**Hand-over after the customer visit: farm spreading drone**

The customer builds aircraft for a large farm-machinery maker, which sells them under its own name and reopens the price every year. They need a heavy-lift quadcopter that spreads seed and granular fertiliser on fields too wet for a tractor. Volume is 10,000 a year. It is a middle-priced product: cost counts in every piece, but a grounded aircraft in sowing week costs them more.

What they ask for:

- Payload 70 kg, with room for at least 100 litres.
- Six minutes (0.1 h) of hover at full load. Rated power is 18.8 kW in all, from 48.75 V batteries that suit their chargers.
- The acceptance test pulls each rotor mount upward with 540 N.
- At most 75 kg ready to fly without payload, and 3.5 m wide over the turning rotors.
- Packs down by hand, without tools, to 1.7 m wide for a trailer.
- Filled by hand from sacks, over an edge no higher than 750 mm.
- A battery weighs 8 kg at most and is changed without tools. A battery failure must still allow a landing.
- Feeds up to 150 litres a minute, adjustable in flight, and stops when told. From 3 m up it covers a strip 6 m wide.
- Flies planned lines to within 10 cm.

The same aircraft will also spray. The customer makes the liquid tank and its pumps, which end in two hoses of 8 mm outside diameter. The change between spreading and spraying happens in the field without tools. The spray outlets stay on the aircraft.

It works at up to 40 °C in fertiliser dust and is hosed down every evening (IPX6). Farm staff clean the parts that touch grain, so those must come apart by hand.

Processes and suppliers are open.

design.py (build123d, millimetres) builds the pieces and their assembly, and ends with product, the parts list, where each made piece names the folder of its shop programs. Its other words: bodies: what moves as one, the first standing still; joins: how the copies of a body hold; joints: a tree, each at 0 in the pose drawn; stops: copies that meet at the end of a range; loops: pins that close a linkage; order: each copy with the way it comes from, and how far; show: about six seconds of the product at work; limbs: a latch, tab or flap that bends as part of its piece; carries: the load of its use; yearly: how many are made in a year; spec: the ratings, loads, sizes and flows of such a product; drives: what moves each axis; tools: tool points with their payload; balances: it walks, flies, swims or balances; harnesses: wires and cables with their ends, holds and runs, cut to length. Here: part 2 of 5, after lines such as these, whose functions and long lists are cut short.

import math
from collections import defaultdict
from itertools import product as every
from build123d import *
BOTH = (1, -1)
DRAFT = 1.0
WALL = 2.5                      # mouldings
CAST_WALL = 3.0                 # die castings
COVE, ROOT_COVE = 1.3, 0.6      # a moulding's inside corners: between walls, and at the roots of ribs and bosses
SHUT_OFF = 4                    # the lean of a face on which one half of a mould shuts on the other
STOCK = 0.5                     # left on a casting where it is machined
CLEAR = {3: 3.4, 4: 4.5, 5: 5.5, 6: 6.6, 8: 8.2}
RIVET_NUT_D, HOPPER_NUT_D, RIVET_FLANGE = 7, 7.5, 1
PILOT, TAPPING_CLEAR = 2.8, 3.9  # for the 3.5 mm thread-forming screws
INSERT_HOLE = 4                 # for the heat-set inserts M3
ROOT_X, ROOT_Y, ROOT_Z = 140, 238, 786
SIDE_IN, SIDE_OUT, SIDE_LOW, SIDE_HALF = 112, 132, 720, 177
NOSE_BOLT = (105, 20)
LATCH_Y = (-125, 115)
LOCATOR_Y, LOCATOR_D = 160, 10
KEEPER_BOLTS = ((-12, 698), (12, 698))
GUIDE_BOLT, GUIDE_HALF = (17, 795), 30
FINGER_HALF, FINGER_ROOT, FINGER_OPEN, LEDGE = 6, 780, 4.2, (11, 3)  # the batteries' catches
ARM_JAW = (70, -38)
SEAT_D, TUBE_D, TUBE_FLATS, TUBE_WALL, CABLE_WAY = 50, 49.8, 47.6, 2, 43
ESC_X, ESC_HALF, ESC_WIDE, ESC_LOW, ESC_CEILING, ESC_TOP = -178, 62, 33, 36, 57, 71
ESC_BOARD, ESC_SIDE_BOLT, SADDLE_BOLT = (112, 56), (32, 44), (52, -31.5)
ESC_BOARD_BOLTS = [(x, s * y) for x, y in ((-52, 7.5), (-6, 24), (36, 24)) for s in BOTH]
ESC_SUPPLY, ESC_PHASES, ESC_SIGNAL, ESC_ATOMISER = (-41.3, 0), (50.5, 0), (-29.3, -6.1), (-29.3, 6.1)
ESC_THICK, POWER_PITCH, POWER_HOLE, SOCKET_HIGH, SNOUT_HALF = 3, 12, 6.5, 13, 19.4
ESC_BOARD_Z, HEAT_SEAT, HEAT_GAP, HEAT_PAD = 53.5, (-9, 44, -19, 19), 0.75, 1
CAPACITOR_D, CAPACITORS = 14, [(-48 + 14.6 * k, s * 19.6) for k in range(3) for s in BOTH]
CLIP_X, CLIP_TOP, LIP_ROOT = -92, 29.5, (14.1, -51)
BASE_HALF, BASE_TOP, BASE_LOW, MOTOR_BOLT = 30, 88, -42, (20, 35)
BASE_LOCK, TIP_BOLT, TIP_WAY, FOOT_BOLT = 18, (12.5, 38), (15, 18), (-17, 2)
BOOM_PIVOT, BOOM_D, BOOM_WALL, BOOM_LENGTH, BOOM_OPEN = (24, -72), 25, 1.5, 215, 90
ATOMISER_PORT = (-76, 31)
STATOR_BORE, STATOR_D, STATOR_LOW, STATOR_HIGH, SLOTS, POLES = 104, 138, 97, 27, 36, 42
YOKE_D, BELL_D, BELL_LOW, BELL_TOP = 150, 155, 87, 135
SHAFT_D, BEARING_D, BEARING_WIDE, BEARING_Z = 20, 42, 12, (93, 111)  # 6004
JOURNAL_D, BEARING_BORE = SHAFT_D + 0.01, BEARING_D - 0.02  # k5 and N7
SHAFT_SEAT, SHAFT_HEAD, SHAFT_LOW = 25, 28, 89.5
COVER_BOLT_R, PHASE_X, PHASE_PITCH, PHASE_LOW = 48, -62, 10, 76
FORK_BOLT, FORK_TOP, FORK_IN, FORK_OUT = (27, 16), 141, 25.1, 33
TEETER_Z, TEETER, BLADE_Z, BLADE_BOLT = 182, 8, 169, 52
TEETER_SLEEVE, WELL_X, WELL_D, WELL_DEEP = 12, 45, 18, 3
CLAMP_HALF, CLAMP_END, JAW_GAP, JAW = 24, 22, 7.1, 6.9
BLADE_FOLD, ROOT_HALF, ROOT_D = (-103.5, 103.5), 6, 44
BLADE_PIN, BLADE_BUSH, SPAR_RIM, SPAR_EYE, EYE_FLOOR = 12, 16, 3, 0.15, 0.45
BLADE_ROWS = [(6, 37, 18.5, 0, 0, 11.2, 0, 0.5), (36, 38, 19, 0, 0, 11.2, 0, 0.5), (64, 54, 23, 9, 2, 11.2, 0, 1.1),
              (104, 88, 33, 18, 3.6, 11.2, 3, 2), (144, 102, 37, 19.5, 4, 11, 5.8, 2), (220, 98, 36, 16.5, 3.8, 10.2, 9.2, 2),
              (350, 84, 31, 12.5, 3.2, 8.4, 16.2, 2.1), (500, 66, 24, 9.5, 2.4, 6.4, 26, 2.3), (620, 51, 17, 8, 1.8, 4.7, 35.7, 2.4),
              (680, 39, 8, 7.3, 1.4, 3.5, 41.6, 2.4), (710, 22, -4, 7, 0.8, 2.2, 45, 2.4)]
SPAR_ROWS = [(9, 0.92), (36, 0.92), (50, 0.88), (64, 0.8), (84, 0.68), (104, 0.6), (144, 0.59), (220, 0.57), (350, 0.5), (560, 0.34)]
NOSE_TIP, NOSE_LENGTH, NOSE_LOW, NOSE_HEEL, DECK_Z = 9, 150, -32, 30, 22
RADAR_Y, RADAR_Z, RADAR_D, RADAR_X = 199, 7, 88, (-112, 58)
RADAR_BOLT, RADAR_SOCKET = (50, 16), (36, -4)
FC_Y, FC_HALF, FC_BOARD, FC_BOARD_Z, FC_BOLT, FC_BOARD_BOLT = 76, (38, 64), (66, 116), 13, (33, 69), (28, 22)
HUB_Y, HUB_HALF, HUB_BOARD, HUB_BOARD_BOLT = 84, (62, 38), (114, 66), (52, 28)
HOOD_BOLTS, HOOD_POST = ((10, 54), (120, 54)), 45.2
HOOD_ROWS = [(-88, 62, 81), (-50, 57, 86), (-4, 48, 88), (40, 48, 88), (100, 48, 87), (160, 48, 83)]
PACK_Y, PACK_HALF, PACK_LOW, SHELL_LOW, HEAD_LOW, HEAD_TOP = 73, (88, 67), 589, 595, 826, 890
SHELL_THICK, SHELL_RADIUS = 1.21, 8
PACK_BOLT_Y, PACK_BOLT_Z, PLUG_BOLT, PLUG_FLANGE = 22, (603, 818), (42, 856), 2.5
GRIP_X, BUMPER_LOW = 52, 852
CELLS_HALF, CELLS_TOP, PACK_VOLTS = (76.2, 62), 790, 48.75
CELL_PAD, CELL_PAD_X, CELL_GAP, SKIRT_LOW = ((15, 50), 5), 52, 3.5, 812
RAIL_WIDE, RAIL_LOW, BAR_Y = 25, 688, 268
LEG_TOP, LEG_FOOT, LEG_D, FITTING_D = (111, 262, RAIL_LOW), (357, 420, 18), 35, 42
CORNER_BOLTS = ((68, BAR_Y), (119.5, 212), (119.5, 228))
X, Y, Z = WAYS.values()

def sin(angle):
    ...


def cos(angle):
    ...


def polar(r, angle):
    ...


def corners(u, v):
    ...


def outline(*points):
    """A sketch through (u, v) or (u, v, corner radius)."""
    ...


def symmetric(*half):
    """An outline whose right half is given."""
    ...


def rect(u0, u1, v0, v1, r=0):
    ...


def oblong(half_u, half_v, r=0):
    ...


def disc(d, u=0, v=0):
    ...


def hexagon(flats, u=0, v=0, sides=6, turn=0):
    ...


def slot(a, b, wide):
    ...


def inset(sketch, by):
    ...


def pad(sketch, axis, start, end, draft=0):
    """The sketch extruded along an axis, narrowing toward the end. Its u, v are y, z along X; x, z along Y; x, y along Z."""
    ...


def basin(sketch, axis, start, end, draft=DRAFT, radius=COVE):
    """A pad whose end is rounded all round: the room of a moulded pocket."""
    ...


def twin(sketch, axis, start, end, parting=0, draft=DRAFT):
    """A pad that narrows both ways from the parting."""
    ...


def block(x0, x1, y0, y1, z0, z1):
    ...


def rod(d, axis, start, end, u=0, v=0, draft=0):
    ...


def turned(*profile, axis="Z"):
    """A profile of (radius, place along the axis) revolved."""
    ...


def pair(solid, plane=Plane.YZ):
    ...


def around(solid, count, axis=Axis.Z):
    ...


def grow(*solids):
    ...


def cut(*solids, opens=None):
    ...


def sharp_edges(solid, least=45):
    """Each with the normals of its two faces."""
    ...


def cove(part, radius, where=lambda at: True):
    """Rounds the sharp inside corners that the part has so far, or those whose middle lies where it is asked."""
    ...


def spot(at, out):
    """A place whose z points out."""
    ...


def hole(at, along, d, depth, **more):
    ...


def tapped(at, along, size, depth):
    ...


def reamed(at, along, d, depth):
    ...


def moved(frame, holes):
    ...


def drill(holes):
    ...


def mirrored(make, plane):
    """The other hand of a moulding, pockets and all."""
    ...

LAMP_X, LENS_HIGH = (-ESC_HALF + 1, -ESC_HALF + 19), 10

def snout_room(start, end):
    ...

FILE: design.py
def esc_case_casting():
    roof, mouth = ESC_CEILING + CAST_WALL, ESC_HALF + 22
    outside = Pos(mouth - 0.1, 0, ESC_LOW) * Rot(0, -SHUT_OFF, 0) * block(0, 20, -40, 40, -5, 40)
    with BuildPart() as part:
        grow(pad(oblong(ESC_HALF, ESC_WIDE, 6), "Z", ESC_LOW, roof, DRAFT), pad(rect(50, mouth, -SNOUT_HALF - 3, SNOUT_HALF + 3, 2), "Z", ESC_LOW, roof - 1, 1.5))
        grow(*[pad(oblong(5, 1).translate((x, y, 0)), "Z", ESC_LOW, ESC_SIDE_BOLT[1] + 4, 0.55) for x, y in corners(ESC_SIDE_BOLT[0], ESC_WIDE - 1)])
        grow(*[pad(rect(x - 1.3, x + 1.3, -31, 31), "Z", roof, ESC_TOP, 2.5) for x in range(-36, 58, 6)])
        grow(*[rod(8, "Z", roof, roof + 6, x, y, 2) for x, y in ESC_BOARD_BOLTS])
        cut(pad(oblong(ESC_HALF - CAST_WALL, ESC_WIDE - CAST_WALL, 3), "Z", ESC_LOW, ESC_CEILING, 1.5),
            snout_room(50, mouth + 8) - outside, rod(7.4, "Z", 50, roof, sum(LAMP_X) / 2, 0, 2), opens="-Z")
        cut(outside)
        grow(*[rod(7, "Z", ESC_BOARD_Z, ESC_CEILING, x, y, -3) for x, y in ESC_BOARD_BOLTS], pad(rect(*HEAT_SEAT), "Z", ESC_BOARD_Z + HEAT_GAP, ESC_CEILING, -3))
        grow(*[pad(oblong(5, 1.8).translate((x, y, 0)), "Z", ESC_CEILING, ESC_LOW, DRAFT) for x, y in corners(ESC_SIDE_BOLT[0], ESC_WIDE - 2.8)])
    return part.part


ESC_CASE_HOLES = [*[tapped((x, y, ESC_BOARD_Z), Z, 3, 6.5) for x, y in ESC_BOARD_BOLTS],
                  *[tapped((x, y, ESC_SIDE_BOLT[1]), (0, -y / ESC_WIDE, 0), 4, 6.5) for x, y in corners(ESC_SIDE_BOLT[0], ESC_WIDE)]]


def make_esc_case():
    with BuildPart() as part:
        add(esc_case_casting())
        drill(ESC_CASE_HOLES)
    return part.part


def make_esc_lens():
    with BuildPart() as part:
        plan = rect(*LAMP_X, -31, 31, 5)
        grow(pad(plan, "Z", 0, LENS_HIGH, 8))
        fillet(part.edges().group_by(Axis.Z)[-1], 3)
        cut(basin(inset(plan, 2), "Z", 0, 7.6, 8), opens="-Z")
    return part.part


def board(size, bolts, thick=1.6, pins=()):
    with BuildPart() as part:
        grow(pad(oblong(size[0] / 2, size[1] / 2, 3), "Z", 0, thick))
        cut(*[rod(3.2, "Z", 0, thick, *at) for at in bolts], *[rod(POWER_HOLE, "Z", 0, thick, *at) for at in pins])
    return part.part


def poles(count):
    return [POWER_PITCH * (k - (count - 1) / 2) for k in range(count)]


def make_esc_board():
    return board(ESC_BOARD, ESC_BOARD_BOLTS, ESC_THICK, [(x, y) for (x, _), count in ((ESC_SUPPLY, 2), (ESC_PHASES, 3)) for y in poles(count)])


def socket_plan(count):
    return oblong(POWER_PITCH / 2, count * POWER_PITCH / 2, 3)


def make_supply_socket():
    """It is soldered with the board's other parts, before the board is cased"""
    with BuildPart() as part:
        grow(pad(socket_plan(2), "Z", 0, SOCKET_HIGH), *[rod(POWER_HOLE - 0.3, "Z", 0, -ESC_THICK - 1, 0, y) for y in poles(2)])
        cut(*[pad(disc(10.4, 0, y) - disc(9, 0, y), "Z", SOCKET_HIGH, 6) for y in poles(2)])
    return part.part


PHASE_MOUTH = (ESC_HALF + 2, 0, ESC_BOARD_Z - ESC_THICK - SOCKET_HIGH / 2)


def make_phase_socket():
    """In the case's coordinates. Its collar shuts the snout, so that the case holds the resin"""
    face, (x, _, z) = ESC_BOARD_Z - ESC_THICK, PHASE_MOUTH
    with BuildPart() as part:
        grow(block(ESC_PHASES[0] - 5, x, -1.5 * POWER_PITCH, 1.5 * POWER_PITCH, face, face - SOCKET_HIGH), snout_room(ESC_HALF - 4, x - 1),
             *[rod(POWER_HOLE - 0.3, "Z", face, ESC_BOARD_Z + 1, ESC_PHASES[0], y) for y in poles(3)])
        cut(*[pad(disc(10.4, y, z) - disc(9, y, z), "X", x, x - 7) for y in poles(3)])
    return part.part


def make_signal_socket():
    with BuildPart() as part:
        grow(rod(10, "Z", 0, SOCKET_HIGH))
        cut(pad(disc(8) - disc(5.4), "Z", SOCKET_HIGH, 6))
    return part.part


def make_socket_cap():
    with BuildPart() as part:
        grow(turned((0, 0), (3, 0), (3, -5), (3.9, -5), (4.4, -3.5), (4.4, 0), (5.4, 0), (5.4, 4, 1), (0, 4)))
    return part.part


def make_esc_potting():
    """Seals the board and its screws from below; only the capacitors and the sockets stand out of it"""
    face = ESC_BOARD_Z - ESC_THICK
    wells = [*[disc(CAPACITOR_D, *at) for at in CAPACITORS], *[disc(10, *at) for at in (ESC_SIGNAL, ESC_ATOMISER)],
             socket_plan(2).translate((*ESC_SUPPLY, 0)), rect(ESC_PHASES[0] - 5, 70, -1.5 * POWER_PITCH, 1.5 * POWER_PITCH),
             rect(ESC_HALF - 4, 70, -SNOUT_HALF, SNOUT_HALF), *[oblong(5, 1.8).translate((x, y, 0)) for x, y in corners(ESC_SIDE_BOLT[0], ESC_WIDE - 2.8)]]
    with BuildPart() as part:
        grow(pad(oblong(ESC_HALF - 3.42, ESC_WIDE - 3.42, 2.6), "Z", face, face - 4.5, -1.5))
        cut(*[pad(well, "Z", face, face - 8) for well in wells])
        cut(pad(oblong(ESC_BOARD[0] / 2, ESC_BOARD[1] / 2, 3), "Z", face, face - 3.4))      # one flat room for the parts that it embeds
    return part.part


def make_thermal_pad():
    """The board's screws squeeze it by a quarter"""
    with BuildPart() as part:
        grow(block(*HEAT_SEAT, 0, HEAT_PAD))
    return part.part


SADDLE_SPLIT, SADDLE_OUT = 0.4, ESC_WIDE + 3


def make_esc_saddle():
    """One of two like halves that clamp the tube and carry the speed controller."""
    half, (x, z) = ESC_HALF + 4, SADDLE_BOLT

    def shape(by, top):
        return (pad(rect(by - half, half - by, by - 39, top), "Y", SADDLE_SPLIT, 40, DRAFT)
                & pad(rect(-40, SADDLE_OUT - by, by - 40, 90, 20 - by), "X", -80, 80))
    with BuildPart() as part:
        grow(shape(0, 54))
        core = pad(oblong(half + 4, 58), "Y", 0, 40, SHUT_OFF)
        hollow = shape(3, 70).solid()
        hollow = hollow.fillet(COVE, [edge for edge in sharp_edges(hollow) if (edge @ 0.5).Y > 1 and (edge @ 0.5).Z < 60])
        rooms = (hollow, pad(outline((SADDLE_SPLIT, ESC_LOW - 1.7), (ESC_WIDE, ESC_LOW), (ESC_WIDE, 60), (SADDLE_SPLIT, 62)), "X", -80, 80),
                 pad(disc(TUBE_D) & oblong(TUBE_FLATS / 2, 30), "X", -80, 80))
        cut(*[room & core for room in rooms], opens="-Y")
        grow(pad(slot((-26, -1), (26, -1), 36) - slot((-26, -1), (26, -1), 31), "Y", SADDLE_OUT - 1, SADDLE_OUT + 1.5),
             block(3 - half, half - 3, SADDLE_OUT, SADDLE_OUT + 1.5, 29, 31.5), block(-12, 12, SADDLE_OUT, SADDLE_OUT + 1.5, 43, 45.5))
        grow(rod(12, "Y", SADDLE_SPLIT, 40, x, z, -0.6) & shape(1, 54), rod(10.4, "Y", SADDLE_SPLIT, 40, -x, z, -0.6) & shape(1, 54))
        cut(rod(7.4, "Y", 3.4, 40, x, z, -0.6), rod(TAPPING_CLEAR, "Y", SADDLE_SPLIT, 3.4, x, z),
            rod(4.2, "Y", 11, 40, -x, z, -0.6), rod(PILOT, "Y", SADDLE_SPLIT, 11, -x, z),
            *pair(rod(CLEAR[4], "Y", ESC_WIDE, SADDLE_OUT, *ESC_SIDE_BOLT)), opens="+Y")
    return part.part


def arm_clip(jaws):
    """A ring that the tube's flats keep from turning, with jaws."""
    with BuildPart() as part:
        grow(twin(disc(58) & oblong(27.6, 30), "X", -7, 7), *[twin(sketch, "X", -7, 7) for sketch in jaws], block(-4, 4, -4, 4, 26, CLIP_TOP))
        cut(pad(disc(TUBE_D + 0.2) & oblong(TUBE_FLATS / 2 + 0.1, 30), "X", -7, 7))
        cut(rod(TAPPING_CLEAR, "Z", 22, 31), opens="+Z")
    return part.part


def make_arm_rest():
    """Takes the rear arm when both are folded."""
    y, z = ARM_JAW
    jaws = disc(66, y, z) - disc(57, y, z) - rect(y + 6, y + 50, z - 40, z + 40)
    lips = [slot((y + 5, z + s * 30.5), (y + 31, z + s * 36), 4.8) for s in BOTH]
    return arm_clip([jaws, *lips, slot((24, 12), (y - 21, z + 22.4), 3.6), slot((15, -22), (y - 30, z - 7), 3.6)])


def make_boom_rest():
    """The stowed boom snaps in past two springy lips."""
    z = BOOM_PIVOT[1]
    seat = (disc(BOOM_D + 7, 0, z) - disc(BOOM_D, 0, z)) & rect(-6, 6, z, z + 20)
    y, root = LIP_ROOT
    frame = rect(-y - 3, y + 3, root, -20, 1.5) - rect(1 - y, y - 1, root + 4, -19, 1)
    legs = [slot((s * y, root + 2), (s * y, z - 8.5), 2.8) for s in BOTH]
    lips = [slot((s * 12.3, z - 7.2), (s * 17, z - 13), 3) for s in BOTH]
    return arm_clip([frame, slot((0, root + 2), (0, z + 15), 3.6), seat, *legs, *lips])


BOOM_CHEEK = BOOM_D / 2 + 0.6


def clevis_roof(x):
    return BASE_LOW - 4 - x * sin(0.55)


def boom_bracket_moulding():
    """A clevis under the motor base, whose back stops the lowered boom."""
    x, z = BOOM_PIVOT
    back = x + BOOM_D / 2
    with BuildPart() as part:
        grow(twin(outline((-26, 0), (62, 0), (62, -88, 10), (54, -116, 6), (26, -116, 6), (6, -78, 10), (-26, -52, 3)), "Y", -BOOM_CHEEK - 4, BOOM_CHEEK + 4, draft=0.6))
        cut(block(-30, 70, -20, 20, BASE_LOW, 0))
        throat = outline((-40, clevis_roof(-40)), (back + 5, clevis_roof(back + 5)), (back + 5, z - 10), (back, z - 18), (back, -120), (-40, -120))
        cheeks = outline((-40, -BOOM_CHEEK - 0.62), (x + 21, 0.2 - BOOM_CHEEK), (x + 21, BOOM_CHEEK - 0.2), (-40, BOOM_CHEEK + 0.62))
        cut(pad(throat, "Y", -20, 20) & pad(cheeks, "Z", 0, -130), opens="-X")
        cove(part, COVE)
        hollow = outline((back + 8.5, BASE_LOW - 3.5, 2), (58.5, BASE_LOW - 3.5, 2), (58.5, -87.5, 6), (51.4, -112.5, 3), (back + 4, -112.5, 2),
                         (back + 4, z - 19), (back + 8.5, z - 11))
        for s in BOTH:
            cut(basin(hollow, "Y", s * (BOOM_CHEEK + 4), s * 1.5), rod(5.2, "Y", s * 12, s * 20, x, z))
    return part.part


BRACKET_HOLES = [hole((x, 0, BASE_LOW), -Z, CLEAR[5], 5) for x in FOOT_BOLT]


def make_boom_bracket():
    with BuildPart() as part:
        add(boom_bracket_moulding())
        drill(BRACKET_HOLES)
    return part.part


BOOM_SPAN = (-BOOM_LENGTH, 11)
BOOM_HOLES = [hole((0, BOOM_D / 2, 0), -Y, 5.1, BOOM_D + 1)]


def make_spray_boom():
    with BuildPart() as part:
        grow(pad(disc(BOOM_D) - disc(BOOM_D - 2 * BOOM_WALL), "X", *BOOM_SPAN))
        drill(BOOM_HOLES)
    return part.part


def make_atomiser():
    """A rotary atomiser with its motor, on the boom's end. Its disc has no joint"""
    with BuildPart() as part:
        grow(turned((0, 0), (BOOM_D / 2 + 0.05, 0), (BOOM_D / 2 + 0.05, 40), (15, 40), (18, 20), (18, -10), (23, -35, 20), (23, -92), (14, -96), (14, -100),
                    (28, -101), (28, -107), (12, -113), (0, -113), axis="X"))
        grow(*pair(pad(rect(15, 38, -11, 11, 4), "X", -90, ATOMISER_PORT[0]), Plane.XZ))
    return part.part


# ---------------------------------------------------------------- motor and rotor

CARRIER_TOP, STATOR_SEAT = BEARING_Z[1] + BEARING_WIDE + 2, STATOR_BORE - 0.06
COVER_BOLTS = [polar(COVER_BOLT_R, a) for a in (0, 90, 270)]


def stator_carrier_casting():
    low, r, ring = BASE_TOP, BEARING_D / 2, STATOR_BORE / 2
    with BuildPart() as part:
        grow(turned((0, low), (ring + 3, low), (ring + 2.8, STATOR_LOW + STOCK), (ring + 0.9, STATOR_LOW + STOCK), (ring + 0.4, STATOR_LOW + STATOR_HIGH),
                    (ring - 3, STATOR_LOW + STATOR_HIGH), (ring - 3.7, low + 3.5, 1), (r + 4.2, low + 3.5, 1), (r + 3.5, CARRIER_TOP), (0, CARRIER_TOP)))
        grow(*around(pad(rect(r + 2, ring - 2, -1.6, 1.6), "Z", low + 3, 117, DRAFT), 4))
        grow(*[rod(9.6, "Z", low + 3, low + 11, x, y, 2) for x, y in corners(*MOTOR_BOLT)], *[rod(7, "Z", low + 3, low + 10, x, y, 2) for x, y in COVER_BOLTS])
        cut(rod(BEARING_D - 2 * STOCK, "Z", low, CARRIER_TOP - 2 - STOCK, draft=0.7), rod(BEARING_D - 5, "Z", 120, CARRIER_TOP), opens="-Z")
        cut(*[rod(15, "Z", low, low + 4, *polar(37, a)) for a in (25, 155, 205, 335)])
    return part.part


CARRIER_HOLES = [*[tapped((x, y, BASE_TOP), Z, 5, 13) for x, y in corners(*MOTOR_BOLT)], *[tapped((x, y, BASE_TOP), Z, 3, 6) for x, y in COVER_BOLTS]]


def make_stator_carrier():
    with BuildPart() as part:
        add(stator_carrier_casting())
        cut(turned((0, BASE_TOP), (BEARING_BORE / 2 + 0.5, BASE_TOP), (BEARING_BORE / 2, BASE_TOP + 0.5), (BEARING_BORE / 2, CARRIER_TOP - 2), (0, CARRIER_TOP - 2)))
        cut(pad(disc(130) - disc(STATOR_SEAT), "Z", STATOR_LOW, 130))
        drill(CARRIER_HOLES)
    return part.part


def make_stator():
    """Laminations with a coil on each tooth"""
    r, top = STATOR_D / 2, STATOR_LOW + STATOR_HIGH
    with BuildPart() as part:
        grow(pad(disc(STATOR_BORE + 10) - disc(STATOR_BORE), "Z", STATOR_LOW, top))
        grow(*around(block(r - 13, r - 2.5, -4.2, 4.2, STATOR_LOW - 3.5, top + 3.5) + block(r - 3, r - 0.2, -4.9, 4.9, STATOR_LOW, top), SLOTS))
        grow(*[rod(9.4, "Z", STATOR_LOW - 1, PHASE_LOW, PHASE_X, k * PHASE_PITCH) for k in (-1, 0, 1)])      # sleeves of the phase leads
    return part.part


YOKE_TOP = STATOR_LOW + STATOR_HIGH + 1


def make_magnet_ring():
    with BuildPart() as part:
        grow(pad(disc(YOKE_D - 0.06) - disc(YOKE_D - 5.4), "Z", STATOR_LOW - 1, YOKE_TOP))
        grow(*around(block(STATOR_D / 2 + 0.7, YOKE_D / 2 - 2, -4.3, 4.3, STATOR_LOW, YOKE_TOP - 1), POLES))
    return part.part


BELL_HUB = BEARING_Z[1] + BEARING_WIDE + 3


def rotor_bell_casting():
    r, under = BELL_D / 2, BELL_TOP - CAST_WALL
    with BuildPart() as part:
        grow(turned((0, BELL_LOW), (r + 0.3, BELL_LOW), (r - 0.3, BELL_TOP, 2.5), (0, BELL_TOP)))
        cut(turned((0, BELL_LOW), (YOKE_D / 2 - 0.4, BELL_LOW), (YOKE_D / 2 - 0.9, YOKE_TOP - STOCK), (YOKE_D / 2 - 2.2, YOKE_TOP - STOCK),
                   (YOKE_D / 2 - 2.4, under, 1), (0, under)), opens="-Z")
        grow(rod(36, "Z", under, BELL_HUB, draft=2), *around(pad(rect(14, YOKE_D / 2 - 2, -1.4, 1.4), "Z", under, under - 3, 3), 6))
        grow(*[rod(10.6, "Z", under, under - 8, x, y, 2) for x, y in corners(*FORK_BOLT)])
        # two wells take the blade bolts' ends while the teeter buffers give
        grow(*pair(rod(WELL_D + 2 * CAST_WALL, "Z", under, under - WELL_DEEP, WELL_X, 0, 10)))
        cut(*pair(basin(disc(WELL_D, WELL_X), "Z", BELL_TOP, BELL_TOP - WELL_DEEP, 10)), opens="+Z")
        cut(rod(SHAFT_SEAT - 2 * STOCK, "Z", BELL_HUB, BELL_TOP, draft=2), *[rod(9, "Z", under, BELL_TOP, *polar(56, a)) for a in range(30, 360, 60)], opens="-Z")
    return part.part


BELL_HOLES = [tapped((x, y, BELL_TOP), -Z, 6, 13) for x, y in corners(*FORK_BOLT)]


def make_rotor_bell():
    with BuildPart() as part:
        add(rotor_bell_casting())
        cut(pad(disc(YOKE_D) - disc(YOKE_D - 10), "Z", BELL_LOW, YOKE_TOP), rod(SHAFT_SEAT, "Z", BELL_HUB, BELL_TOP))
        drill(BELL_HOLES)
    return part.part


SHAFT_SHOULDER = BEARING_Z[1] + BEARING_WIDE
SHAFT_PROFILE = [(SHAFT_D / 2 - 0.5, SHAFT_LOW), (JOURNAL_D / 2, SHAFT_LOW + 0.5), (JOURNAL_D / 2, SHAFT_SHOULDER), (SHAFT_SEAT / 2 - 0.28, SHAFT_SHOULDER),
                 (SHAFT_SEAT / 2 + 0.02, SHAFT_SHOULDER + 0.6), (SHAFT_SEAT / 2 + 0.02, BELL_TOP), (SHAFT_HEAD / 2, BELL_TOP), (SHAFT_HEAD / 2, BELL_TOP + 3)]
CIRCLIP_GROOVE = (19, BEARING_Z[0] - 1.3, BEARING_Z[0])     # DIN 471, 20 x 1.2


def make_motor_shaft():
    with BuildPart() as part:
        grow(turned((0, SHAFT_LOW), *SHAFT_PROFILE, (0, BELL_TOP + 3)))
        cut(pad(disc(30) - disc(CIRCLIP_GROOVE[0]), "Z", *CIRCLIP_GROOVE[1:]))
    return part.part


def ring(bore, outside, high):
    with BuildPart() as part:
        grow(pad(disc(outside) - disc(bore), "Z", 0, high))
    return part.part


SPACER = (BEARING_D - 5, BEARING_D - 0.2, BEARING_Z[1] - BEARING_Z[0] - BEARING_WIDE)
INNER_SPACER = (SHAFT_D + 0.2, 26, SPACER[2])


def make_bearing_spacer():
    return ring(*SPACER)


def make_inner_spacer():
    """The shaft is pressed in over a piloted anvil under the lower inner ring, and this carries the force past the balls"""
    return ring(*INNER_SPACER)


def make_circlip():
    with BuildPart() as part:
        grow(pad(disc(26, 0.8, 0) - disc(CIRCLIP_GROOVE[0]) - rect(-20, 0, -1.5, 1.5), "Z", 0, 1.2))
    return part.part


def make_bearing_cover():
    """Shuts the bearing tube, bears on the lower outer ring and centres the motor on its base"""
    with BuildPart() as part:
        grow(rod(BEARING_D - 0.2, "Z", BEARING_Z[0], BASE_TOP - 2))
        cut(basin(disc(BEARING_D - 5), "Z", BEARING_Z[0], BASE_TOP, 2), opens="+Z")
    return part.part


def make_cooling_cover():
    """A louvred ring under the windings, with the guard for the phase leads."""
    low = BASE_TOP - 2
    with BuildPart() as part:
        grow(pad(disc(YOKE_D - 3) - oblong(BASE_HALF + 0.6, 42.6, 9), "Z", low, BASE_TOP))
        cut(*[pad(slot(polar(59, a), polar(68, a), 5), "Z", low, BASE_TOP) for a in range(-150, 151, 10)])
        grow(pad(rect(PHASE_X - 8.5, PHASE_X + 8.5, -19, 19, 7), "Z", low, PHASE_LOW + 1, 2))
        cut(pad(rect(PHASE_X - 6.5, PHASE_X + 6.5, -17, 17, 5), "Z", BASE_TOP, PHASE_LOW + 1, 2), opens="+Z")
        cut(*[rod(CLEAR[3], "Z", low, BASE_TOP, *at) for at in COVER_BOLTS])
    return part.part


FORK_FACED = FORK_TOP + 3


def hub_fork_casting():
    with BuildPart() as part:
        ear = symmetric((27, BELL_TOP), (24, 165, 20), (12, TEETER_Z + 15, 13))
        grow(twin(ear, "Y", -FORK_OUT, FORK_OUT) & block(-40, 40, -40, 40, BELL_TOP + 1, 220))
        cut(pad(oblong(50, FORK_IN - 1.4), "Z", FORK_TOP, 220, -DRAFT), opens="+Z")
        grow(pad(symmetric((35.4, -FORK_OUT, 8), (36, 0), (35.4, FORK_OUT, 8)), "Z", BELL_TOP, FORK_TOP))
        for s in BOTH:
            cut(*pair(pad(outline((2, FORK_TOP, 2), (22, FORK_TOP, 2), (20, 165, 6), (14, 177, 2), (2, 169, 2)), "Y", s * FORK_OUT, s * (FORK_IN + 3.5), 3)))
            cut(rod(6.4, "Y", s * FORK_OUT, s * (FORK_IN + 2), 0, TEETER_Z, 3))
        cut(rod(SHAFT_HEAD + 0.2, "Z", BELL_TOP, BELL_TOP + 3.2), opens="-Z")      # centres on the shaft's head and traps it
    return part.part


FORK_HOLES = [*[hole((x, y, BELL_TOP), Z, CLEAR[6], 7) for x, y in corners(*FORK_BOLT)], reamed((0, FORK_OUT, TEETER_Z), -Y, 8.1, 2 * FORK_OUT + 2)]


def make_hub_fork():
    with BuildPart() as part:
        add(hub_fork_casting())
        cut(block(-40, 40, -FORK_IN, FORK_IN, FORK_FACED, 220))
        drill(FORK_HOLES)
    return part.part


CLAMP_LOW, CLAMP_TOP, CLAMP_THROAT = BLADE_Z - JAW_GAP - JAW, TEETER_Z + 13, BLADE_BOLT - 25
CLAMP_WINDOW = (-20, 20, CLAMP_LOW + 5, TEETER_Z - 10, 5)


def blade_clamp_side():
    tip, high = BLADE_BOLT + CLAMP_END + 1, BLADE_Z + JAW_GAP + JAW
    return symmetric((tip, CLAMP_LOW), (tip, BLADE_Z - JAW_GAP), (CLAMP_THROAT, BLADE_Z - JAW_GAP, 5), (CLAMP_THROAT, high - JAW, 5), (tip, high - JAW),
                     (tip, high), (BLADE_BOLT - 11, high, 6), (10, CLAMP_TOP, 14))


CLAMP_HOLES = [*[reamed((s * BLADE_BOLT, 0, BLADE_Z + JAW_GAP + JAW), -Z, BLADE_PIN, 30) for s in BOTH],
               reamed((0, CLAMP_HALF, TEETER_Z), -Y, TEETER_SLEEVE + 2, 2 * CLAMP_HALF + 2)]


def make_blade_clamp():
    with BuildPart() as part:
        grow(pad(blade_clamp_side() - rect(*CLAMP_WINDOW), "Y", -CLAMP_HALF, CLAMP_HALF))
        add(pad(oblong(BLADE_BOLT + CLAMP_END, CLAMP_HALF, CLAMP_END), "Z", 100, 220), mode=Mode.INTERSECT)
        drill(CLAMP_HOLES)
    return part.part


def smooth(rows, x):
    """The row at x, on curves that pass through the given rows without overshoot."""
    k = max(i for i in range(len(rows) - 1) if rows[i][0] <= x + 1e-9)
    rate = lambda i: [(b - a) / (rows[i + 1][0] - rows[i][0]) for a, b in zip(rows[i], rows[i + 1])]
    slope = lambda i: [2 * p * q / (p + q) if p * q > 0 else 0 for p, q in zip(rate(max(i - 1, 0)), rate(min(i, len(rows) - 2)))]
    h = rows[k + 1][0] - rows[k][0]
    t = (x - rows[k][0]) / h
    return [(1 + 2 * t) * (1 - t) ** 2 * a + t * (1 - t) ** 2 * h * p + t * t * (3 - 2 * t) * b + t * t * (t - 1) * h * q
            for a, b, p, q in zip(rows[k], rows[k + 1], slope(k), slope(k + 1))]


def aerofoil(x, share, face):
    """A point of the blade's section at x, a share of the chord behind the leading edge: face 1 above, -1 below, 0 midway."""
    _, chord, lead, angle, camber, thick, rise, taper = smooth(BLADE_ROWS, x)
    swell = lambda s: math.sqrt(s) * (1 - s) ** taper
    half = 0.5 + (thick / 2 - 0.5) * swell(share) / swell(1 / (1 + 2 * taper))
    along = lead - share * chord
    return Vector(x, along * cos(angle), rise + along * sin(angle) + 4 * camber * share * (1 - share) + face * half)


def whole_blade():
    shares, (first, *_), (last, *_) = (0, 0.02, 0.06, 0.14, 0.26, 0.42, 0.6, 0.8, 0.94, 1), BLADE_ROWS[0], BLADE_ROWS[-1]
    sections = []
    for x in (first + (last - first) * (k / 49) * (0.4 + 0.6 * k / 49) for k in range(50)):
        upper, lower = ([aerofoil(x, share, face) for share in shares] for face in BOTH)
        sections.append(Wire([Edge.make_spline(upper, parameters=shares), Edge.make_line(upper[-1], lower[-1]),
                              Edge.make_spline(lower, parameters=shares), Edge.make_line(lower[0], upper[0])]))
    with BuildPart() as part:
        grow(Solid.make_loft(sections), twin(disc(ROOT_D), "Z", -ROOT_HALF, ROOT_HALF).rotate(Axis.Z, 120))
        cut(rod(BLADE_BUSH - 0.06, "Z", -ROOT_HALF, ROOT_HALF))
    return part.part


SPAR_SHARES = (0, 0.06, 0.2, 0.45, 0.75, 0.92, 1)


def spar_section(x):
    """The front and back edge of the bonded face, which lies near the blade's mid-surface, and the underside between them."""
    front, back = SPAR_RIM / smooth(BLADE_ROWS, x)[1], smooth(SPAR_ROWS, x)[1]
    a, middle, b = (aerofoil(x, share, 0) for share in (front, (front + back) / 2, back))
    lift = (middle - (a + b) / 2) * 0.9 + Z * 0.2
    return a + lift, b + lift, [aerofoil(x, front + (back - front) * share, -1) for share in SPAR_SHARES]


def spar_stations():
    first, last = SPAR_ROWS[0][0], SPAR_ROWS[-1][0]
    return [spar_section(first + (last - first) * (k / 36) * (0.4 + 0.6 * k / 36)) for k in range(37)]


def spar_room():
    sections = [Wire.make_polygon([a, b, b + (0, -0.2, -10), a + (0, 0.2, -10)]) for a, b, _ in spar_stations()]
    r = ROOT_D / 2 - SPAR_RIM
    eye = turned((0, -9), (r + 0.16, -9), (r - 0.02, 1), (r - 1.2, 1), (r - 2.5, EYE_FLOOR), (0, EYE_FLOOR))     # a groove takes the spare glue
    return Solid.make_loft(sections) + eye.rotate(Axis.Z, 150)


def make_ccw_blade():
    """Blade and spar are moulded apart, so that neither is over 6 thick, and bonded into one solid section; the bush passes through both"""
    with BuildPart() as part:
        add(whole_blade())
        cut(spar_room())
    return part.part

def make_ccw_spar():
    sections = []
    for a, b, under in spar_stations():
        under[0], under[-1] = under[0] - Y * 0.15, under[-1] + Y * 0.15
        top = Wire.make_polygon([under[0], a - Y * 0.05, b + Y * 0.05, under[-1]], close=False)
        sections.append(Wire([*top.edges(), Edge.make_spline(under, parameters=SPAR_SHARES)]))
    with BuildPart() as part:
        eye = disc(ROOT_D - 2 * SPAR_RIM - 0.1).rotate(Axis.Z, 180) & rect(SPAR_RIM + 0.6 - ROOT_D / 2, ROOT_D, -ROOT_D, ROOT_D)      # a flat gives the gate's stub room
        grow(Solid.make_loft(sections), pad(eye, "Z", -SPAR_EYE, -ROOT_HALF, DRAFT))
        cut(rod(BLADE_BUSH - 0.06, "Z", -ROOT_HALF, ROOT_HALF))
    return part.part


def make_cw_blade():
    return mirrored(make_ccw_blade, Plane.XZ)


def make_cw_spar():
    return mirrored(make_ccw_spar, Plane.XZ)


# ---------------------------------------------------------------- nose

UPRIGHT = Rot(NOSE_TIP, 0, 0)       # the crossbeam's face, seen from the nose
NOSE_HOLES = moved(UPRIGHT, [hole((x, 4, z), -Y, 5.8, 5) for x, z in corners(*NOSE_BOLT)])
FC_SPLIT = FC_BOARD_Z + 0.8
FC_SOCKETS, FC_AERIALS = [(x, -32) for x in (-22, 0, 22)], [(x, -51) for x in (-28, -11, 11, 28)]
HUB_SOCKETS = {"front right": (-36, -17), "payload bus": (-12, -17), "drive bus": (12, -17), "front left": (36, -17),
               "rear right": (-46, 7), "front battery": (-23, 7), "payload": (0, 7), "rear battery": (23, 7), "rear left": (46, 7)}
HUB_EARS = corners(HUB_HALF[0] + 6, 26)
BOX_HIGH, BOX_BOARD, COLLAR_TOP, COLLAR_FLATS = 16, 6, 23, 18.4
BOX_GAP, BOX_FOAM, FC_GAP, FC_FOAM = 2, 3, 1.4, 2     # the foam gaskets, squeezed and free
FC_ROOF, FC_VENT = FC_SPLIT + 10, (3, 50)


def nose_frame_moulding():
    low, under = NOSE_LOW, DECK_Z - 3
    with BuildPart() as part:
        plan = symmetric((95, -30), (80, NOSE_LENGTH + 2, 9))
        grow(pad(plan, "Z", low, 33, DRAFT) & block(-99, 99, -40, NOSE_LENGTH, low, 40))
        grow(pad(symmetric((96, -30), (82.3, NOSE_LENGTH - 14, 1)), "Z", low, 8, DRAFT))      # a step runs along each side
        grow(*pair(UPRIGHT * pad(outline((91.5, -36), (114.8, -36), (114, 30), (91.5, 30)), "Y", 0, 4) & block(0, 120, -20, 20, low, 40)))
        root = outline((90.5, 1), (97, 1), (97, 4), (93.4, 4, 2), (90.5, 12))      # blends each ear into the side
        grow(*pair(UPRIGHT * pad(root, "Z", -36, 30) & block(0, 120, -20, 30, low, 40)))
        cut(basin(symmetric((92, -40), (77, NOSE_LENGTH - 2.6, 6)), "Z", low, under), opens="-Z")
        cut(basin(symmetric((92, -40), (76, NOSE_LENGTH - 3, 6)), "Z", 33, DECK_Z))
        cut(UPRIGHT * block(-125, 125, -60, 0, -50, 36), block(-99, 99, -60, -3, NOSE_HEEL, 40))
        cut(pad(rect(-27, 27, -20, 16, 3), "Z", under, DECK_Z))      # the loom drops to the hub here
        for x, y in corners(*FC_BOLT):
            grow(rod(8, "Z", DECK_Z, DECK_Z + FC_SPLIT - WALL, x, FC_Y + y, DRAFT))
            cut(rod(PILOT, "Z", DECK_Z + FC_SPLIT, DECK_Z + 1, x, FC_Y + y))
        for x, y in HUB_EARS:
            grow(rod(8, "Z", DECK_Z, DECK_Z + 10, x, HUB_Y + y, DRAFT))
            cut(rod(PILOT, "Z", under, DECK_Z + 8, x, HUB_Y + y))
        for y, z in HOOD_BOLTS:
            grow(*pair(pad(rect(HOOD_POST - 5, HOOD_POST + 0.3, y - 7, y + 7, 1), "Z", DECK_Z, z + 5, 0.7)))
            cut(rod(INSERT_HOLE, "X", HOOD_POST - 6, HOOD_POST + 1, y, z), opens="+X")
            cut(rod(INSERT_HOLE, "X", 6 - HOOD_POST, -HOOD_POST - 1, y, z), opens="-X")
        cove(part, ROOT_COVE, lambda at: abs(at.Z - DECK_Z) < 0.1 and at.Y > 0)
        cut(*[rod(CLEAR[4], "Y", NOSE_LENGTH - 4, NOSE_LENGTH, x, z - 4) for x, z in corners(*RADAR_BOLT)],
            rod(19, "Y", NOSE_LENGTH - 4, NOSE_LENGTH, *RADAR_SOCKET), opens="+Y")
    return part.part


def make_nose_frame():
    with BuildPart() as part:
        add(nose_frame_moulding())
        drill(NOSE_HOLES)
    return part.part


HOOD_LOW, HOOD_BADGE, HOOD_SEAT, HOOD_FRONT = 44, 90, 47.5, HOOD_ROWS[-1][0]


def hood_body(by):
    sections, first, last = [], HOOD_ROWS[0][0], HOOD_FRONT - by
    for k in range(13):
        y, half, top = smooth(HOOD_ROWS, first + (last - first) * k / 12)
        half, top, y = half - by, top - by, y - (by if k == 0 else 0)
        side = [(half + 2.3, 30 - by), (half + 0.6, 50), (half - 1.4, top - 18), (half - 4.5, top - 8.5), (half - 15, top - 3.2)]
        points = [Vector(x, y, z) for x, z in (*side, (0, top), *[(-x, z) for x, z in side[::-1]])]
        sections.append(Wire([Edge.make_spline(points, parameters=[0, 20, 38, 48, 60, 94, 128, 140, 150, 168, 188]), Edge.make_line(points[-1], points[0])]))
    return Solid.make_loft(sections)


def hood_skirt(lift=0):
    """All below the hood's lower edge: pointed wings behind, a high waist, deep cheeks in front."""
    edge = [(-300, 74), (-90, 74), (-62, 46), (-20, 59), (-4, 59), (0, 47), (20, 47), (24, 60), (96, 60), (110, HOOD_LOW), (300, HOOD_LOW)]
    return pad(outline(*[(y, z + lift) for y, z in edge], (300, -60), (-300, -60)), "X", -200, 200)


def intake(by=0):
    return inset(symmetric((41, HOOD_LOW + 4, 3), (39, 74, 7), (0, 78, 150)), by)


def make_hood():
    with BuildPart() as part:
        grow(hood_body(0))
        cut(hood_body(WALL) & pad(oblong(99, HOOD_FRONT - WALL), "Z", 20, 99, 0.6), opens="-Z")
        cut(hood_skirt(), opens="-Z")
        cut(pad(intake(), "Y", HOOD_FRONT - 4, HOOD_FRONT + 1), opens="+Y")
        grow(pad(rect(-9, 9, 30, 62, 4), "Z", 86.5, HOOD_BADGE, 10))
        for (y, z), (s, opens) in every(HOOD_BOLTS, ((1, "+X"), (-1, "-X"))):
            grow(block(s * HOOD_POST, s * (HOOD_POST + 2), y - 4, y + 4, z - 4, z + 8))
            cut(rod(3.6, "X", s * 44, s * 51, y, z), rod(7.4, "X", s * HOOD_SEAT, s * 51, y, z), opens=opens)
    return part.part


def make_intake_grille():
    with BuildPart() as part:
        centres = [(5.4 * (i + j % 2 / 2), 53 + 4.7 * j) for j in range(5) for i in range(-6, 7 - j % 2)]
        cells = [hexagon(4, x, z, turn=30) for x, z in centres if abs(x) > 14 or abs(z - 62.4) > 5]
        grow(pad(intake(0.1) - cells, "Y", HOOD_FRONT - WALL, HOOD_FRONT - 0.5),
             pad(symmetric((10, 56.4, 1), (13.5, 60, 1), (13.5, 68.4, 1)), "Y", HOOD_FRONT - 0.5, HOOD_FRONT + 0.3))      # the badge plate
    return part.part


def fc_half(split, to):
    """A half of the flight controller's case, from its rim toward z = to."""
    s = 1 if to > split else -1
    grow(pad(oblong(*FC_HALF, 6), "Z", split, to, 1.5), pad(inset(oblong(*FC_HALF, 6), -0.4), "Z", split, split + s * WALL))
    grow(*[pad(slot((x, y * 0.9), (x, y), 9), "Z", split, split + s * WALL) for x, y in corners(*FC_BOLT)])
    cut(pad(oblong(FC_HALF[0] - WALL, FC_HALF[1] - WALL, 3.5), "Z", split, to - s * WALL, 2), opens="-Z" if s > 0 else "+Z")
    cut(*[rod(TAPPING_CLEAR, "Z", split, split + s * WALL, *at) for at in corners(*FC_BOLT)])


def controller_gasket_blank():
    return inset(oblong(*FC_HALF, 6), -0.4) - inset(oblong(*FC_HALF, 6), WALL + 0.6)


def make_controller_gasket():
    with BuildPart() as part:
        grow(pad(controller_gasket_blank(), "Z", 0, FC_FOAM))
    return part.part


def foam_pad(half, thick, r=0):
    with BuildPart() as part:
        grow(pad(oblong(*half, r), "Z", 0, thick))
    return part.part


def make_vent_patch():
    """Lets the barometer breathe and keeps water out"""
    with BuildPart() as part:
        grow(rod(10, "Z", 0, 0.3))
    return part.part


def make_aerial_grommet():
    """Seals round an SMA plug's sleeve."""
    with BuildPart() as part:
        grow(turned((4, -WALL - 1.2), (5, -WALL - 1.2), (5.6, -WALL), (5.1, -WALL), (5.1, 0), (6.5, 0), (6.5, 2, 1), (4, 2)))
    return part.part


def plug_boot(cable):
    """Slides down its cable over the plug, and seals in the socket's collar"""
    neck = cable / 2 - 0.1
    with BuildPart() as part:
        grow(pad(hexagon(COLLAR_FLATS + 0.6, 0, 0, 8, 22.5), "Z", 0, -4.4, 3), pad(hexagon(21, 0, 0, 8, 22.5), "Z", 0, 2),
             turned((0, 0), (9.2, 0), (9, 4.4), (neck + 1.8, 7), (neck + 1.5, 9), (0, 9)))
        cut(turned((0, -4.4), (7.4, -4.4), (7.2, 3.2), (neck + 0.2, 5.4), (neck, 9), (0, 9)), opens="-Z")
    return part.part


def make_signal_boot():
    return plug_boot(THIN)


def make_power_boot():
    return plug_boot(THICK)


def controller_base_casting():
    with BuildPart() as part:
        fc_half(FC_SPLIT, 5)
        cut(rod(3, "Z", 5, 5 + WALL, *FC_VENT))
        grow(*[pad(rect(x - 1.2, x + 1.2, -62, 62), "Z", 5, 0, 3) for x in range(-30, 31, 6)])
        grow(*[twin(disc(7, *at), "Z", 2, FC_BOARD_Z, 6, 2) for at in corners(*FC_BOARD_BOLT)])
    return part.part


CONTROLLER_BASE_HOLES = [tapped((x, y, FC_BOARD_Z), -Z, 3, 6) for x, y in corners(*FC_BOARD_BOLT)]


def make_controller_base():
    with BuildPart() as part:
        add(controller_base_casting())
        drill(CONTROLLER_BASE_HOLES)
    return part.part


def make_controller_lid():
    rim, roof = FC_SPLIT + FC_GAP, FC_ROOF
    with BuildPart() as part:
        fc_half(rim, roof)
        for (s, opens), (y0, y1) in every(((1, "+X"), (-1, "-X")), ((-50, -12), (-4, 34))):     # two banks of three fins on each side
            grow(pad(rect(s * (FC_HALF[0] - 1), s * (FC_HALF[0] + 6), y0, y1), "Z", rim, roof, DRAFT))
            cut(*[pad(rect(y0 - 1, y1 + 1, rim + z, rim + z + 1.9), "X", s * (FC_HALF[0] + 6), s * (FC_HALF[0] + 0.4), 2) for z in (1.8, 5.2)], opens=opens)
        side = pad(outline((-70, 0), (-70, roof + 9), (20, roof + 9, 60), (63, roof + 1), (63, 0)), "X", -50, 50)
        for x in range(-33, 34, 6):
            grow(pad(rect(x - 1.2, x + 1.2, 14 if x > 6 else -18, 62), "Z", roof, roof + 10, 2.5) & side)
        grow(*[pad(rect(x - 1.2, x + 1.2, -62, -46), "Z", roof, roof + 9, 2.5) for x in (-19.5, -3, 3, 19.5)])
        cut(*[rod(10, "Z", roof - WALL, roof, *at) for at in FC_AERIALS])
        grow(*[pad(disc(8, *at) - disc(TAPPING_CLEAR, *at), "Z", rim, FC_SPLIT) for at in corners(*FC_BOLT)])      # set the gasket's squeeze
        grow(pad(rect(7.5, 34, -18, 12, 3), "Z", roof, roof + 9, 3), *[pad(hexagon(22.8, *at, 8, 22.5), "Z", roof, roof + 6, 2) for at in FC_SOCKETS])
        cut(pad(rect(10, 31.5, -15.5, 9.5, 2), "Z", roof - WALL, roof + 6.5, 3), opens="-Z")
        cut(*[pad(hexagon(COLLAR_FLATS, *at, 8, 22.5), "Z", roof + 6, roof - WALL, 2) for at in FC_SOCKETS])
    return part.part


def hub_box(half, bolt, sockets, ears, clear, foot, ribs=()):
    """A hub board's box, with a collar round each socket. A foam pad shuts its open side, and feet set the pad's squeeze."""
    floor = BOX_HIGH - 2
    with BuildPart() as part:
        grow(pad(oblong(*half, 5), "Z", 0, BOX_HIGH, DRAFT), *[pad(slot((x * 0.85, y), (x, y), 12), "Z", 0, 3) for x, y in ears])
        cut(basin(oblong(half[0] - 2, half[1] - 2, 3), "Z", 0, floor, radius=1), opens="-Z")
        grow(*[pad(hexagon(21.6, *at, 8, 22.5), "Z", BOX_HIGH, COLLAR_TOP, DRAFT) for at in sockets],
             *[pad(rect(x - 0.7, x + 0.7, 3 - half[1], half[1] - 3), "Z", BOX_HIGH, BOX_HIGH + 2, 3) for x in ribs])
        grow(*[twin(disc(6.4, *at), "Z", BOX_BOARD + 1.6, BOX_HIGH + 2.5, floor + 1) for at in corners(*bolt)])
        cove(part, ROOT_COVE, lambda at: floor - 0.1 < at.Z < BOX_HIGH + 0.1)
        cove(part, ROOT_COVE, lambda at: abs(at.Z - 3) < 0.1)
        grow(*[rod(10, "Z", 0, -foot, *at) for at in ears])
        cut(*[pad(hexagon(COLLAR_FLATS, *at, 8, 22.5), "Z", COLLAR_TOP, floor, DRAFT) for at in sockets], *[rod(clear, "Z", -foot, 3, *at) for at in ears])
        cut(*[rod(2.4, "Z", BOX_BOARD, BOX_HIGH + 0.6, *at, 0.6) for at in corners(*bolt)])
    return part.part


def make_hub_box():
    return hub_box(HUB_HALF, HUB_BOARD_BOLT, HUB_SOCKETS.values(), HUB_EARS, TAPPING_CLEAR, BOX_GAP)


def make_hub_board():
    return board(HUB_BOARD, corners(*HUB_BOARD_BOLT))


def make_controller_board():
    return board(FC_BOARD, corners(*FC_BOARD_BOLT))


CAMERA_BOLTS = [polar(35, a) for a in (90, 180, 270)]
EYES = {"Fill light": 26, "Fisheye camera": -22}    # degrees above the nose's axis
EYE_X, EYE_R, EYE_SOCKET, CAMERA_WIDE = 20, 45, 13, 40


def make_radar():
    """About its own axis: the drum, a bracket with four tapped holes, its own socket and those for camera and lamp."""
    back = NOSE_LENGTH - RADAR_Y
    with BuildPart() as part:
        grow(turned((0, RADAR_X[0] + 2), (8, RADAR_X[0] + 2), (9, RADAR_X[0]), (RADAR_D / 2, RADAR_X[0], 9), (RADAR_D / 2, RADAR_X[1]), (0, RADAR_X[1]), axis="X"))
        cut(*[pad(disc(RADAR_D + 2) - disc(RADAR_D - 1.2), "X", x, x + 0.8) for x in (RADAR_X[0] + 10, RADAR_X[1] - 4)])      # the end caps' seams
        grow(*pair(block(RADAR_BOLT[0] - 8, RADAR_X[1], back, -20, -35, 13)), block(-50, 50, back, -30, -20, 13))
        u, v = RADAR_SOCKET[0], RADAR_SOCKET[1] - RADAR_Z
        grow(pad(disc(18, u, v) - disc(8, u, v), "Y", back, back - 6))
        cut(*[Rot(a, 0, 0) * block(RADAR_X[1] - 3, RADAR_X[1], EYE_SOCKET - 2.3, EYE_SOCKET + 2.3, -3.3, 3.3) for a in EYES.values()])
        cut(*[rod(4, "Y", back, back + 14, x, z - 4 - RADAR_Z) for x, z in corners(*RADAR_BOLT)])
        cut(*[rod(4, "X", RADAR_X[1], RADAR_X[1] - 14, *at) for at in CAMERA_BOLTS])
    return part.part


def camera_housing_casting():
    with BuildPart() as part:
        grow(rod(RADAR_D + 1, "X", 0, CAMERA_WIDE, draft=DRAFT))
        fillet(part.edges().group_by(Axis.X)[-1], 3)
        grow(*[Rot(a, 0, 0) * pad(rect(40, EYE_R + 0.1, -12, 12, 1.5), "X", 0, CAMERA_WIDE - 3, 0.7) for a in EYES.values()])
        grow(*[Rot(a, 0, 0) * pad(rect(40, EYE_R + 2.6, s * 11.3, s * 13.6), "X", 0, CAMERA_WIDE - 3, 0.55) for a in EYES.values() for s in BOTH])     # brows
        grow(*[pad(oblong(math.sqrt(39 ** 2 - z * z), 1.8).translate((0, z, 0)), "X", CAMERA_WIDE, CAMERA_WIDE + 6, 8) for z in (-22, -11, 0, 11, 22)])
        cut(rod(RADAR_D - 5, "X", 0, CAMERA_WIDE - CAST_WALL, draft=1.3), opens="-X")
        grow(*[pad(slot((y, z), (1.3 * y, 1.3 * z), 13.4), "X", 0, CAMERA_WIDE - 2, -1.3) & rod(RADAR_D - 3, "X", 0, 50) for y, z in CAMERA_BOLTS])
        cut(*[rod(8.4, "X", CAST_WALL, 50, *at, -1.3) for at in CAMERA_BOLTS], *[rod(CLEAR[4], "X", 0, CAST_WALL, *at) for at in CAMERA_BOLTS], opens="+X")
    return part.part


EYE_SCREWS = [Rot(a, 0, 0) * spot((x, (RADAR_D + 1) / 2 - (x - 2.8) * sin(DRAFT), 0), Y) for a in (2, -46) for x in (EYE_X - 6, EYE_X + 6)]
CAMERA_HOLES = [*[h for a in EYES.values() for h in moved(Rot(a, 0, 0), [hole((EYE_X, EYE_R, 0), -Y, 14, 6)])],
                *[h for at in EYE_SCREWS for h in moved(at, [tapped((0, 0, 0), -Z, 3, 4)])]]


def make_camera_housing():
    with BuildPart() as part:
        add(camera_housing_casting())
        drill(CAMERA_HOLES)
    return part.part


def make_fisheye_camera():
    with BuildPart() as part:
        grow(turned((0, -16), (6.95, -16), (6.95, 0), (11, 0), (10.5, 3), (8, 3), (5, 6.5, 7), (0, 6.5)))
    return part.part


def make_fill_light():
    with BuildPart() as part:
        grow(turned((0, -12), (6.95, -12), (6.95, 0), (11, 0), (10.5, 3), (9, 3), (5, 1), (3.5, 1), (2.5, 3, 2), (0, 3)))
    return part.part


# ---------------------------------------------------------------- batteries

SHELL_TOP, SHELL_SEAM, SHELL_HOLE, VENT_WIDE = HEAD_LOW - 0.3, 0.5, 3.8, 3.5
BEAD_X, BEAD = (-54, -18, 18, 54), (1.5, 602, 768, 0.8)    # stiffening beads between the vent panels
SKIRT = (PACK_HALF[0] - SHELL_THICK, PACK_HALF[1] - SHELL_THICK - 0.2)


def vents():
    """(x, lower z, upper z) of each slot: three panels of four staggered columns over three rows of round holes."""
    for panel, column in every((-1, 0, 1), range(4)):
        x = 36 * panel + 8 * (column - 1.5)
        yield from ((x, z, z) for z in (610, 619, 628))
        yield from ((x, z, z + 11) for z in range(638 + 10 * (column % 2), 780, 20))


def make_battery_shell():
    """One of two like halves."""
    x, y = PACK_HALF
    with BuildPart() as part:
        section = (oblong(x, y, SHELL_RADIUS + SHELL_THICK) - oblong(x - SHELL_THICK, y - SHELL_THICK, SHELL_RADIUS)) & rect(-99, 99, SHELL_SEAM, 99)
        grow(pad(section, "Z", SHELL_LOW, SHELL_TOP))
        wide, low, high, deep = BEAD
        beads = lambda face: [pad(inset(rect(u - wide / 2, u + wide / 2, low, high), -deep), "Y", face, face - deep, 45) for u in BEAD_X]
        grow(*beads(y - SHELL_THICK))
        cut(*beads(y))
        cut(*[pad(slot((u, a), (u, b), VENT_WIDE) if b > a else disc(VENT_WIDE, u, a), "Y", y - 3, y + 1) for u, a, b in vents()])
        cut(*[rod(SHELL_HOLE, "X", -99, 99, PACK_BOLT_Y, z) for z in PACK_BOLT_Z])
    return part.part


def insert_holes(z):
    for s, opens in ((1, "+X"), (-1, "-X")):
        cut(*[rod(INSERT_HOLE, "X", s * (SKIRT[0] - 5.2), s * SKIRT[0], t * PACK_BOLT_Y, z) for t in BOTH], opens=opens)


def make_battery_base():
    x, y = PACK_HALF
    with BuildPart() as part:
        grow(twin(oblong(x + 5, y + 4.5, 13), "Z", PACK_LOW, PACK_LOW + 42, SHELL_LOW))
        cut(pad(oblong(x + 0.2, y + 0.2, 9), "Z", SHELL_LOW, 640, -0.6), pad(oblong(x - 6.3, CELLS_HALF[1] + 0.3, 2), "Z", SHELL_LOW, PACK_LOW + 3))
        cut(pad(symmetric((58, SHELL_LOW), (76, 640)), "Y", -99, 99), pad(symmetric((38, SHELL_LOW), (56, 640)), "X", -99, 99))    # leaves four corner horns
        cut(*pair(block(x + 0.1, 99, -13, 13, PACK_LOW, SHELL_LOW)))      # passes the guides' ribs
        grow(*pair(pad(rect(SKIRT[0] - 4.8, SKIRT[0], -30, 30), "Z", SHELL_LOW, SHELL_LOW + 14, 0.55)))
        for s, v in every(BOTH, (-28, -10, 10, 28)):    # ribs that fence the cells
            grow(pad(rect(s * (CELLS_HALF[0] + 0.2), s * (SKIRT[0] - 3), v - 1.2, v + 1.2), "Z", PACK_LOW + 3, SHELL_LOW + 13, DRAFT))
        insert_holes(PACK_BOLT_Z[0])
    return part.part


def head_body(by=0):
    return pad(oblong(SKIRT[0] - by, SKIRT[1] - by, 9 - by), "Z", HEAD_LOW, HEAD_TOP - by, DRAFT)


def make_battery_head():
    x, y = PACK_HALF
    low = SKIRT_LOW
    with BuildPart() as part:
        grow(head_body(), pad(oblong(*SKIRT, 9), "Z", HEAD_LOW, low, 0.55), pad(oblong(x + 1, y + 1, 10) + oblong(x + LEDGE[0], GUIDE_HALF + 5, 2), "Z", HEAD_LOW, HEAD_LOW + LEDGE[1]))
        cove(part, ROOT_COVE, lambda at: at.Z > HEAD_LOW + LEDGE[1] - 0.1)
        cove(part, 0.3, lambda at: abs(at.Z - HEAD_LOW) < 0.1)
        grow(*[pad(oblong(3, 2).translate((u, v, 0)), "Z", HEAD_LOW, HEAD_LOW - 10, 3) for u, v in corners(x + 7, GUIDE_HALF + 2.3)])  # straddle the guides
        grow(pad(rect(-52, 52, HEAD_LOW, HEAD_TOP - 4), "Y", y - 3, y + 1))
        cut(basin(oblong(SKIRT[0] - 2.8, SKIRT[1] - 2.6, 6.4), "Z", low, HEAD_TOP - 3), opens="-Z")
        grow(*pair(rod(8, "Z", HEAD_TOP - 3, HEAD_TOP - 12, GRIP_X, 0, DRAFT)))
        cove(part, ROOT_COVE, lambda at: abs(at.Z - HEAD_TOP + 3) < 0.1)
        grow(*[pad(oblong(2, 5).translate((u, v, 0)), "Z", HEAD_TOP - 3, low, 0.55) for u, v in corners(SKIRT[0] - 3.4, PACK_BOLT_Y)])
        cut(*pair(rod(PILOT, "Z", HEAD_TOP, HEAD_TOP - 10, GRIP_X, 0)), opens="+Z")
        cut(pad(rect(-28, 28, 840, 876, 4), "Y", y + 1, y - 6, DRAFT), *pair(rod(INSERT_HOLE, "Y", y + 1, y - 6, *PLUG_BOLT)), opens="+Y")
        insert_holes(PACK_BOLT_Z[1])
    return part.part


def make_head_bumper():
    """A rubber cap for a corner of the battery's head, about the corner's centre."""
    corner = lambda by, top: pad(rect(-50, 9 + by, -50, 9 + by, 9 + by), "Z", HEAD_LOW, top, DRAFT)
    with BuildPart() as part:
        grow(corner(5, HEAD_TOP + 3))
        fillet(part.edges().group_by(Axis.Z)[-1], 4)
        span = pad(rect(-14.8, 30, -14.8, 30), "Z", BUMPER_LOW, 900, 3)
        cut(corner(0, HEAD_TOP) & span, opens="-Z")
        add(span, mode=Mode.INTERSECT)
    return part.part


def make_battery_grip():
    with BuildPart() as part:
        arch = symmetric((0, 25, 60), (GRIP_X - 9, 4, 8), (GRIP_X + 8, 4), (GRIP_X + 8, 0), (GRIP_X - 10, 0, 12), (0, 20.5, 56))
        grow(twin(arch, "Y", -11, 11, draft=0.55))
        cut(*pair(rod(TAPPING_CLEAR, "Z", 0, 4, GRIP_X, 0)), opens="+Z")
    return part.part


def make_cell_module():
    """Thirteen pouch cells with their management board on top"""
    with BuildPart() as part:
        grow(block(-74, 74, -58, 58, PACK_LOW + 3, CELLS_TOP - 8), block(-70, 70, -55, 55, CELLS_TOP - 8, CELLS_TOP))
        grow(*[pad(oblong(5.4, 62, 2).translate((11.8 * k, 0, 0)), "Z", PACK_LOW + 3, CELLS_TOP - 10) for k in range(-6, 7)])
    return part.part


CELL_FRAME_LOW = CELLS_TOP - 18


def make_cell_frame():
    """Caps the cells and centres them in the shell; the head's skirt presses it down on two foam pads"""
    floor, low, plan = CELLS_TOP + CELL_GAP, CELL_FRAME_LOW, oblong(SKIRT[0] - 0.2, SKIRT[1], 8)
    with BuildPart() as part:
        grow(twin(plan, "Z", low, SKIRT_LOW, floor, 0.55))
        cut(basin(inset(plan, 3.2), "Z", low, floor, 0.55), opens="-Z")
        cut(basin(inset(plan, 2.8), "Z", SKIRT_LOW, floor + WALL, 0.55), pad(oblong(32, 50, 6), "Z", floor, floor + WALL), opens="+Z")
        for s, v in every(BOTH, (-45, -15, 15, 45)):
            grow(pad(rect(s * (CELLS_HALF[0] + 0.1), s * (SKIRT[0] - 1.5), v - 1, v + 1), "Z", floor, low, 0.55),
                 pad(rect(s * 36, s * (SKIRT[0] - 1.5), v - 1, v + 1), "Z", floor + WALL, SKIRT_LOW - 4, 0.55))
        cove(part, ROOT_COVE, lambda at: at.Z < SKIRT_LOW - 5)
    return part.part


def make_battery_plug():
    y, socket = PACK_HALF[1] + 1, ROOT_Y - PACK_Y
    with BuildPart() as part:
        grow(pad(outline((y, HEAD_LOW), (y + 30, HEAD_LOW), (y + 30, 868, 4), (y + 18, 880, 4), (y, 880)), "X", -35, 35))
        grow(pad(rect(-48, 48, 832, 880, 4), "Y", y, y + PLUG_FLANGE), *[block(x - 1, x + 1, y + 30, y + 32, HEAD_LOW, 864) for x in (-26, -18, 18, 26)])
        cut(*[block(x - 1.05, x + 1.05, socket - 88.3, socket - 73.7, HEAD_LOW, HEAD_LOW + 15) for x in range(-21, 22, 6)])
        cut(*pair(rod(6.2, "Z", HEAD_LOW, HEAD_LOW + 17, 29, socket - 81)), *pair(rod(CLEAR[3], "Y", y, y + PLUG_FLANGE, *PLUG_BOLT)))
    return part.part


# ---------------------------------------------------------------- module: frame and legs

RAIL_X, RAIL_HALF, RAIL_HIGH, RAIL_WALL = SIDE_OUT - RAIL_WIDE / 2, BAR_Y - RAIL_WIDE / 2, SIDE_LOW - RAIL_LOW, 2.5
LEG_LENGTH = math.dist(LEG_TOP, LEG_FOOT)
LEG_RAKE = math.degrees(math.asin((LEG_FOOT[1] - LEG_TOP[1]) / LEG_LENGTH))
LEVEL = Rot(0, LEG_RAKE, 0)         # fore and aft, seen from a leg
BOLT_SEAT = FITTING_D / 2 + 0.5
PLUG_SCREWS, RAIL_SLEEVE = (6, 26), (6.4, 12, 30)


def leg_place(side, end):
    """z runs down the leg, x toward the other leg of that side."""
    top, foot = (Vector(side * p[0], end * p[1], p[2]) for p in (LEG_TOP, LEG_FOOT))
    down = (foot - top).normalized()
    return Plane(top, x_dir=Y * -end + down * (down.Y * end), z_dir=down).location


def rail_section():
    return oblong(RAIL_WIDE / 2, RAIL_HIGH / 2, RAIL_WALL) - oblong(RAIL_WIDE / 2 - RAIL_WALL, RAIL_HIGH / 2 - RAIL_WALL)


def sleeve_holes(x, y):
    return [hole((x, y, RAIL_HIGH / 2), -Z, RAIL_SLEEVE[1] + 0.2, 4), hole((x, y, -RAIL_HIGH / 2), Z, CLEAR[6], 4)]


def rail_holes():
    """The keepers' holes are in both walls, so that one rail serves both sides."""
    low = RAIL_LOW + RAIL_HIGH / 2
    return [*[h for s in BOTH for _, y in CORNER_BOLTS[1:] for h in sleeve_holes(0, s * y)],
            *[hole((0, s * LOCATOR_Y, RAIL_HIGH / 2), -Z, RIVET_NUT_D, 4) for s in BOTH],
            *[hole((s * RAIL_WIDE / 2, y + u, z - low), X * -s, RIVET_NUT_D, 4) for s in BOTH for y in LATCH_Y for u, z in KEEPER_BOLTS]]
